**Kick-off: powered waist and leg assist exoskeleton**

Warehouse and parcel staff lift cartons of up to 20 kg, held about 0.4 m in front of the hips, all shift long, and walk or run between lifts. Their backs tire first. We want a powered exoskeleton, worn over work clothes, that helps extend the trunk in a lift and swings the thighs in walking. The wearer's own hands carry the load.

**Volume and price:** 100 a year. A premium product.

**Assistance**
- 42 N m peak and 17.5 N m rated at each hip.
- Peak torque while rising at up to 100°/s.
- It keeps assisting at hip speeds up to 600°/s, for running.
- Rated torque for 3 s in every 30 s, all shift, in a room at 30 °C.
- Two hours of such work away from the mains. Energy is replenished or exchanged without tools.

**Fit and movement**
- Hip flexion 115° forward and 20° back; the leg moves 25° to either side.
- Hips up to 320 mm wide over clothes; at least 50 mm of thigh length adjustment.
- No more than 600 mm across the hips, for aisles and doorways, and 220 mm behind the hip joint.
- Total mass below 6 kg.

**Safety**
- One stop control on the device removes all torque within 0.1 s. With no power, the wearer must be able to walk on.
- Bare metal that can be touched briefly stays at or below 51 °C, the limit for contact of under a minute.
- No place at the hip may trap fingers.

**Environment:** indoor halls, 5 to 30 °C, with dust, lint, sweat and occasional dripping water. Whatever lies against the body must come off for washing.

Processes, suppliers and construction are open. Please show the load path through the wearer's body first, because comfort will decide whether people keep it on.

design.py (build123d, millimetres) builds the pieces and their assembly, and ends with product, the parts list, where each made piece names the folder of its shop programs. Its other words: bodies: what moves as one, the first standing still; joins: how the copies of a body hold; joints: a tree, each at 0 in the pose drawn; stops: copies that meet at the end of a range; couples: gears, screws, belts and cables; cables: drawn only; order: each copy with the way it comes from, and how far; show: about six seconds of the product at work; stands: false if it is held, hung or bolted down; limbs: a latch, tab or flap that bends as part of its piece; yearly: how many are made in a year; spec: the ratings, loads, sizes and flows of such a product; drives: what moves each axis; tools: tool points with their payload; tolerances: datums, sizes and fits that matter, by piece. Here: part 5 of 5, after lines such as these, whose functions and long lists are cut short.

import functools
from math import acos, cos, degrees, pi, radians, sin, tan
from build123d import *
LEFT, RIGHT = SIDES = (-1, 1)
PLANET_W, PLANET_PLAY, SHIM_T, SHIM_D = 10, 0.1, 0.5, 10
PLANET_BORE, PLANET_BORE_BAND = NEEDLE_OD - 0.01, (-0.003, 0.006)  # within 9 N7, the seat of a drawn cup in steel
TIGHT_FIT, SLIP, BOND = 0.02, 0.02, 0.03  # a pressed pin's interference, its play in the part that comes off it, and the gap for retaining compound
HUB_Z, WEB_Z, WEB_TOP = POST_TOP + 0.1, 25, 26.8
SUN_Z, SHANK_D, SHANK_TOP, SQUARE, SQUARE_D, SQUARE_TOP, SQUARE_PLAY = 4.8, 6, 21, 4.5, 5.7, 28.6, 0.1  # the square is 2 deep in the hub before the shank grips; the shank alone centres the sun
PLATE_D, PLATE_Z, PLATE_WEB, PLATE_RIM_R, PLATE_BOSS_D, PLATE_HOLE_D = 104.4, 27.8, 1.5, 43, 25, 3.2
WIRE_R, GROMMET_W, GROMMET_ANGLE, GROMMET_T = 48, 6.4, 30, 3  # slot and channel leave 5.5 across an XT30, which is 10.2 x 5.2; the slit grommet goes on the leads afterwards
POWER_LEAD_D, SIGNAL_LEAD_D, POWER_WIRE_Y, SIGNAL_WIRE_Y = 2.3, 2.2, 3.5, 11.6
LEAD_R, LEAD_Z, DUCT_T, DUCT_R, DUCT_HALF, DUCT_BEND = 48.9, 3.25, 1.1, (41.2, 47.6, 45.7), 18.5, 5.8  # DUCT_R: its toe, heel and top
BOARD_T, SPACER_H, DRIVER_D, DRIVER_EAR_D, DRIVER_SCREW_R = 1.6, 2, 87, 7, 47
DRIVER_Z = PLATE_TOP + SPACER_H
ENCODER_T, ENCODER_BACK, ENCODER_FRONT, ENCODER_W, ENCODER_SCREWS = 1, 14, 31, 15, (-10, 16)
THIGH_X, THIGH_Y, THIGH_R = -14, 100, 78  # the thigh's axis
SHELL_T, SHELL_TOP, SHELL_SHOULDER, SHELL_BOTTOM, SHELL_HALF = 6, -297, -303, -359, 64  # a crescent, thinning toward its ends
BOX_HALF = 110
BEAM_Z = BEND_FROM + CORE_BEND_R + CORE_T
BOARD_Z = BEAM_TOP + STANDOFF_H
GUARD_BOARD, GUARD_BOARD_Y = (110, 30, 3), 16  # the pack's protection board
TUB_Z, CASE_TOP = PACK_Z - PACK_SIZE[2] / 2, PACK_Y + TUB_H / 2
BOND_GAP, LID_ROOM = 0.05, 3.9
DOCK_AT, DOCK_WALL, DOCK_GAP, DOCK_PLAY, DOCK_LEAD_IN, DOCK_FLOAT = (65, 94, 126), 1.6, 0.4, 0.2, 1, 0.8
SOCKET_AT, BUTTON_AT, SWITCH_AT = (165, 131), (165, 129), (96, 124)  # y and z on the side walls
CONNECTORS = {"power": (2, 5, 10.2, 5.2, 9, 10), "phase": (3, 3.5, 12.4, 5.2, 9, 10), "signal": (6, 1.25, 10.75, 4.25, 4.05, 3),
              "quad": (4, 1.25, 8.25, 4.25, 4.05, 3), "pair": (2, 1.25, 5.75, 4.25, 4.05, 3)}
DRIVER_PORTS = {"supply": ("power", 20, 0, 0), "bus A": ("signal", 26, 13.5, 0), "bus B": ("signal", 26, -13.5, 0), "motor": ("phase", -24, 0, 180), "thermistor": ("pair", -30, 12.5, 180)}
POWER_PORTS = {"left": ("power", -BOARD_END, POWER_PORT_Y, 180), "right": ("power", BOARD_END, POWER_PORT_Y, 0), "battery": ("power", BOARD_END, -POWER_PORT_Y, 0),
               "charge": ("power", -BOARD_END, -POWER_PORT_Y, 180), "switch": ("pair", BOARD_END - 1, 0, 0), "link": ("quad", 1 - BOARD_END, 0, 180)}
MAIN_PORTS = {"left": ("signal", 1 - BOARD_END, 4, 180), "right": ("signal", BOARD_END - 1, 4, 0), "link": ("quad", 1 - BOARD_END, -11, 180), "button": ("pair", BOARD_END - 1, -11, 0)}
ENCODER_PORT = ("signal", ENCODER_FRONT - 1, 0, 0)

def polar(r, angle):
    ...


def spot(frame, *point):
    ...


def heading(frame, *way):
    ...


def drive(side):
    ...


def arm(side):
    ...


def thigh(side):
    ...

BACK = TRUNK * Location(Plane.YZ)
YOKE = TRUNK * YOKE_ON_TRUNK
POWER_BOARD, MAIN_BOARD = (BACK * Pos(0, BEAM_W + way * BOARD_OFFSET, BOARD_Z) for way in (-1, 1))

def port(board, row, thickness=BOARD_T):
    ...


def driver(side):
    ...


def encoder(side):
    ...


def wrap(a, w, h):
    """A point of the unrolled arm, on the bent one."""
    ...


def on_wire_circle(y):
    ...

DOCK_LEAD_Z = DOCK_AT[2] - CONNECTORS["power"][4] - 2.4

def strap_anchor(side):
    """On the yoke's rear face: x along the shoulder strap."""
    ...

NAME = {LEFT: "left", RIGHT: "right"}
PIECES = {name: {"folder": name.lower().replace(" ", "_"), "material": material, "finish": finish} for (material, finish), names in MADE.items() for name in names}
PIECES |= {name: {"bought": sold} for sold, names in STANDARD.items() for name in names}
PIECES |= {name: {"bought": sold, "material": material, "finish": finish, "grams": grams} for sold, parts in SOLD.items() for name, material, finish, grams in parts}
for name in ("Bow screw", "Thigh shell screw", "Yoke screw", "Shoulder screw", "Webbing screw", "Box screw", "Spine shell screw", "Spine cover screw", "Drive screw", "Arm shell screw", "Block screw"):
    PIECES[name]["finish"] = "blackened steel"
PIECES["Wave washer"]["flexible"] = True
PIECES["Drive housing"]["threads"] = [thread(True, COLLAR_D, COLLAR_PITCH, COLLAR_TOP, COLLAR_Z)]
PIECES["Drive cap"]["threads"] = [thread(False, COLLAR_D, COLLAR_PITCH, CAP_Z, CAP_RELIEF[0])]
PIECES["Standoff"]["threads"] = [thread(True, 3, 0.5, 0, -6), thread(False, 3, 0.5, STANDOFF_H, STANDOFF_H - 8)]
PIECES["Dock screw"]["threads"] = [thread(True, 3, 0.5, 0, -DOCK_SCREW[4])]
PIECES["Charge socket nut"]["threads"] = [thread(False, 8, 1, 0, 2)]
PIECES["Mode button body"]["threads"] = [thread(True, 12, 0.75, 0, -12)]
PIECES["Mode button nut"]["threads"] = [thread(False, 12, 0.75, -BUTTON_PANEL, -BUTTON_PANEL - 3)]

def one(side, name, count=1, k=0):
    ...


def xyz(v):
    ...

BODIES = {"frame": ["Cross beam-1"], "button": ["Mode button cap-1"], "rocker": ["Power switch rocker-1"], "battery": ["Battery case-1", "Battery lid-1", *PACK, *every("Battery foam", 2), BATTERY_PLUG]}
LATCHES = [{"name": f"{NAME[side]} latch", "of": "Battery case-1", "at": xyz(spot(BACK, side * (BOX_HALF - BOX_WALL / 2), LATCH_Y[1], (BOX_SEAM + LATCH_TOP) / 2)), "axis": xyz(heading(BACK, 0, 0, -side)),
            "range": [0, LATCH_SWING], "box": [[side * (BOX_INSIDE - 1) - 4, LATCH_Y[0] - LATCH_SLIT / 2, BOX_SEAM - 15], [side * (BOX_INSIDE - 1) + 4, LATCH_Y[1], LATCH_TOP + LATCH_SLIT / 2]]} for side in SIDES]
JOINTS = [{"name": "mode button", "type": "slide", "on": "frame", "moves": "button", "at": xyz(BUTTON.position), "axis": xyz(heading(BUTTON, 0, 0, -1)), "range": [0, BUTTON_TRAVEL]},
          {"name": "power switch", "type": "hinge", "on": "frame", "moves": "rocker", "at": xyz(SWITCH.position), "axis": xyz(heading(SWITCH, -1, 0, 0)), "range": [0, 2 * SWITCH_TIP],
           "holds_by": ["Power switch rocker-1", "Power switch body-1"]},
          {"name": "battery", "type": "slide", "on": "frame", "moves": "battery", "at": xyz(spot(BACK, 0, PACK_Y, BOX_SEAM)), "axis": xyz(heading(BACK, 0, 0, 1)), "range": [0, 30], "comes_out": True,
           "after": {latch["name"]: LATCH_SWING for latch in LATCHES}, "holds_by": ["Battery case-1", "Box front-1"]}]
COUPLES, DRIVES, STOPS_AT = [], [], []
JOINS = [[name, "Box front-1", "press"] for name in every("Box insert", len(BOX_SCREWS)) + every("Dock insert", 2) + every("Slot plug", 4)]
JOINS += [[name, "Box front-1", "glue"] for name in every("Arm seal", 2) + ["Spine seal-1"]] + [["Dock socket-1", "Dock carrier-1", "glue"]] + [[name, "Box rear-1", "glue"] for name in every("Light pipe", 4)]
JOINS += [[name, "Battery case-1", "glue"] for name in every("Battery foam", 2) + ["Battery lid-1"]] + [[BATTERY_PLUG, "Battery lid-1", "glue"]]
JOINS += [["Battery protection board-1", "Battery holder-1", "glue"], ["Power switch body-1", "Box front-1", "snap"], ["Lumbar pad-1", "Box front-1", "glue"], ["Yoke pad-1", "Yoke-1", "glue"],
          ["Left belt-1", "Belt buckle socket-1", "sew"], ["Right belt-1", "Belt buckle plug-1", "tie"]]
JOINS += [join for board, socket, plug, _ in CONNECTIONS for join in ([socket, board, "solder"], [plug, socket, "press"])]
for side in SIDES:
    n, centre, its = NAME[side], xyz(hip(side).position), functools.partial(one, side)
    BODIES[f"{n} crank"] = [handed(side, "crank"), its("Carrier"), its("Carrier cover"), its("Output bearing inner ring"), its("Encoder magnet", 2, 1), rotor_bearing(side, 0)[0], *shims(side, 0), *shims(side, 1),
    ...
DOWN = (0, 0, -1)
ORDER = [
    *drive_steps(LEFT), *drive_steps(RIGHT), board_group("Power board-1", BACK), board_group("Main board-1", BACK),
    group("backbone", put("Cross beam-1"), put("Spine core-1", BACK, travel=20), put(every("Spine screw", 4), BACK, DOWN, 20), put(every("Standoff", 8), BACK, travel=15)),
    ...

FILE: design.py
# ---------------------------------------------------------------- cables
def lead(d, colour, corners, body="frame"):
    """A cable along straight runs, with a bend of a little over three diameters at each corner."""
    ways = [(b - a).normalized() for a, b in zip(corners, corners[1:])]
    through = [(corners[0], ways[0])]
    for corner, before, after in zip(corners[1:], ways, ways[1:]):
        setback = 3.1 * d * tan(radians(before.get_angle(after) / 2))
        through += [(corner - before * max(setback, 2), before), (corner + after * max(setback, 2), after)]
    return {"d": d, "finish": f"{colour} rubber", "through": [[body, xyz(p), xyz(way)] for p, way in through + [(corners[-1], ways[-1])]]}


def run(frame, *points):
    return [spot(frame, *p) for p in points]


def plug_end(board, row, pole=0, back=0, thickness=BOARD_T):
    """Where a wire leaves a plug, or a point so far behind it."""
    _, pitch, _, height, _, out = CONNECTORS[row[0]]
    return spot(port(board, row, thickness), out + back, pole * pitch, height / 2)


def over_rim(side, row, pole, y, turn=0):
    """From a plug on the driver to the grommet, whose way it then follows inward."""
    end = plug_end(driver(side), row, pole)
    return [end, spot(drive(side) * Rot(0, 0, turn), *on_wire_circle(y), DRIVER_Z + BOARD_T + CONNECTORS[row[0]][3] / 2)]


ARM_WIRE_H, BUS_WIRE_W = 2.1, 160
ARM_WIRE_WAY = ((22, 76), (54, 106), (68, 119), (82, 130), (96, 139), (110, 146), (123, 150), (136, 151))  # a and w


def through_arm(side, y, w):
    """Down the housing's channel and along the hollow of the arm, to the height w at which it enters the lumbar box."""
    x, lift, last = on_wire_circle(y)[0], -side * y, len(ARM_WIRE_WAY) - 1
    along = [wrap(a - 0.7 * lift * (k == 0), middle + lift + (w - ARM_WIRE_WAY[-1][1] - lift) * k / last, ARM_WIRE_H) for k, (a, middle) in enumerate(ARM_WIRE_WAY)]
    return run(drive(side), (x, y, ARM_WIRE_H), (x + 12, y, ARM_WIRE_H)) + [spot(arm(side), -side * p.X, p.Y, p.Z) for p in along]


def plug_height(board, row, pole):
    return spot(BACK.inverse(), *plug_end(board, row, pole)).Y


def to_plug(side, board, row, pole, x, w):
    """Up from the arm's mouth, x from the middle, into a plug on a lumbar board."""
    end = spot(BACK.inverse(), *plug_end(board, row, pole))
    return run(BACK, (side * x, w, BEAM_Z + ARM_WIRE_H), (side * x, end.Y, end.Z), end)


def from_plug(board, row, pole, back):
    return [plug_end(board, row, pole), plug_end(board, row, pole, back)]


POLES_OF_PLUG = ((0.5, "red"), (-0.5, "black"))  # plus is the pole that an XT30's housing marks so
CABLES = []
for side in SIDES:
    buses, outlet = {way: DRIVER_PORTS["bus A" if way > 0 else "bus B"] for way in SIDES}, POWER_PORTS[NAME[side]]
    for pole, colour in POLES_OF_PLUG:
        y, w = 2 * pole * POWER_WIRE_Y, plug_height(POWER_BOARD, outlet, -pole)  # the pair crosses on its way up
        CABLES.append(lead(POWER_LEAD_D, colour, over_rim(side, DRIVER_PORTS["supply"], pole, y) + through_arm(side, y, w) + to_plug(side, POWER_BOARD, outlet, pole, 81.25 + 3.5 * pole, w)))
    y = side * SIGNAL_WIRE_Y
    CABLES.append(lead(SIGNAL_LEAD_D, "grey", over_rim(side, buses[-side], 0, -y) + through_arm(side, -y, BUS_WIRE_W) + to_plug(side, MAIN_BOARD, MAIN_PORTS[NAME[side]], 0, 85, BUS_WIRE_W)))
    last = plug_end(encoder(side), ENCODER_PORT, thickness=ENCODER_T)
    CABLES.append(lead(SIGNAL_LEAD_D, "grey", over_rim(side, buses[side], 0, y) + run(drive(side), (*on_wire_circle(y), spot(drive(side).inverse(), *last).Z)) + [last]))
    motor_leads = [(POWER_LEAD_D, colour, "motor", pole, y) for pole, colour, y in ((-1, "blue", -POWER_WIRE_Y), (0, "yellow", POWER_WIRE_Y), (1, "green", SIGNAL_WIRE_Y))]
    for d, colour, plug, pole, y in motor_leads + [(1.1, "white", "thermistor", pole, 1.15 * pole - SIGNAL_WIRE_Y) for pole in (-0.5, 0.5)]:
        bearing = 90 - degrees(acos(y / WIRE_R))
        guided = [(*polar(r, bearing), z) for r, z in ((WIRE_R, PLATE_Z - 0.5), (LEAD_R, LEAD_Z), (37.5, LEAD_Z))]
        CABLES.append(lead(d, colour, over_rim(side, DRIVER_PORTS[plug], pole, y, 180) + run(drive(side) * Rot(0, 0, 180), *guided)))

PLUG_Z = BOARD_Z + BOARD_T + CONNECTORS["power"][3] / 2
for pole, colour in POLES_OF_PLUG:
    way, dock_y, dock_x = 2 * pole, DOCK_AT[1] + pole * CONNECTORS["power"][1], DOCK_AT[0] + 1.2
    x, y = 84.75 - 4.5 * pole, plug_height(POWER_BOARD, POWER_PORTS["battery"], pole)
    CABLES.append(lead(3, colour, [plug_end(POWER_BOARD, POWER_PORTS["battery"], pole)] + run(BACK, (x, y, PLUG_Z), (x, y, DOCK_LEAD_Z), (x, dock_y, DOCK_LEAD_Z), (dock_x, dock_y, DOCK_LEAD_Z))))
    CABLES.append(lead(3, colour, run(BACK, *[(x, dock_y, TUB_Z - LID_ROOM / 2) for x in (dock_x, GUARD_BOARD[0] / 2)]), "battery"))
    x, y = -90 - 1.5 * way, SOCKET_AT[0] - 1.5 * way
    CABLES.append(lead(1.6, colour, from_plug(POWER_BOARD, POWER_PORTS["charge"], pole, -x - 72) + run(BACK, (x, 134, SOCKET_AT[1]), (x, y, SOCKET_AT[1]), (13 - BOX_HALF, y, SOCKET_AT[1]))))
    x, y = 78 - way, SWITCH_AT[0] + 3.5 * way
    CABLES.append(lead(1.1, "white", from_plug(POWER_BOARD, POWER_PORTS["switch"], pole, x - 64) + run(BACK, (x, 133 + 0.6 * way, SWITCH_AT[1]), (x, y, SWITCH_AT[1]), (BOX_HALF - 19, y, SWITCH_AT[1]))))
    CABLES.append(lead(1.1, "white", from_plug(MAIN_BOARD, MAIN_PORTS["button"], pole, x - 64) + run(BACK, (x, BUTTON_AT[0], BUTTON_AT[1] - 2.5 * way), (BOX_HALF - 23, BUTTON_AT[0], BUTTON_AT[1] - 2.5 * way))))
CABLES.append(lead(SIGNAL_LEAD_D, "grey", from_plug(POWER_BOARD, POWER_PORTS["link"], 0, 12) + run(BACK, (-76, 149.5, PLUG_Z + 12)) + from_plug(MAIN_BOARD, MAIN_PORTS["link"], 0, 12)[::-1]))


def thigh_front(side):
    return xyz(spot(thigh(side), -THIGH_R, 0, (SHELL_SHOULDER + SHELL_BOTTOM) / 2))


def stride(left, right, seconds, out=0):
    return {"move": {"left hip": left, "right hip": right, "left abduction": out, "right abduction": out}, "seconds": seconds}


product = {
    "name": "Powered waist and hip exoskeleton",
    "yearly": 100,
    "pieces": PIECES,
    "bodies": BODIES,
    "joins": JOINS,
    "joints": JOINTS,
    "stops": STOPS_AT,
    "limbs": LATCHES,
    "couples": COUPLES,
    "drives": DRIVES,
    "tolerances": {"Planet": {"features": [{"at": [PLANET_BORE / 2, 0, PLANET_W / 2], "size": list(PLANET_BORE_BAND)}]},
                   "Rotor hub": {"features": [{"at": [SHANK_D / 2, 0, (HUB_Z + SHANK_TOP) / 2], "size": "H6"}]},
                   "Sun gear": {"features": [{"at": [(SHANK_D + TIGHT_FIT) / 2, 0, (HUB_Z + SHANK_TOP) / 2], "size": "h5"}]}},
    "tools": [{"on": one(side, "Thigh shell"), "at": thigh_front(side), "payload_kg": 5} for side in SIDES],
    # Rails: 36 V (42 V full), 24 A at peak, held by the controller to 15 A root mean square for the contacts' sake, from the battery over its dock and a 25 A fuse on the power board; 36 V switched, from that board's transistors to both drivers, each of which limits what it draws to 12 A;
    #   5 V, 0.6 A, from the power board's converter over the link lead, whose four-pole plugs fit no bus socket; 3.3 V, 0.3 A, on the main board; 12 V for the gates and 3.3 V, made on each driver.
    # Each motor (7 A at the rated torque, 16.9 A at the peak torque, which it holds up to about 210 degrees a second): its driver's bridge, three 2.3 mm leads (AWG 18); its thermistor: the driver's input, two leads.
    # A second thermistor on each driver reads the case, and the assistance is eased off before that passes 51 C, the limit for metal that is touched for under a minute; the wearer touches only the foam pads.
    # Rotor encoders: on the drivers' undersides. Output encoders: a four-core lead to the driver. Drivers: a power pair and a CAN lead through each arm.
    # Inertial unit and charge lights: on the main board. Mode button: two leads to the main board. Charge socket: two leads to the power board.
    # The rocker switch is also the stop: open, it shuts the power board's transistors within 0.1 ms and so cuts both drives; it also stops the 5 V converter, and drivers that hear no controller let go.
    # A pack that is docked with the rocker on is kept off the drives for 0.2 s, and then has the same soft start. After any start the bridges stay off until the mode button is pressed.
    # There is no brake and no fan.
    "cables": CABLES,
    "order": ORDER,
    "show": [stride(35, -15, 0.6), stride(-15, 35, 0.7), stride(35, -15, 0.7), stride(-15, 35, 0.7), stride(0, 0, 0.5), stride(100, 100, 1.4, 16), stride(0, 0, 1.4)],
    "stands": False,  # it is worn
    "spec": {"grams": 4700, "volts": 36,
             "loads": [{"joint": f"{NAME[side]} hip", "newton_metres": 42} for side in SIDES]
             + [{"on": one(side, "Thigh shell"), "newtons": 127, "way": [-1, 0, 0], "at": thigh_front(side)} for side in SIDES]  # the peak torque at the thighs, and what balances that about the lumbar pad at the shoulders
             + [{"on": "Yoke-1", "newtons": 157, "way": xyz(heading(YOKE, *DOWN)), "at": xyz((YOKE * strap_anchor(side)).position)} for side in SIDES]}}
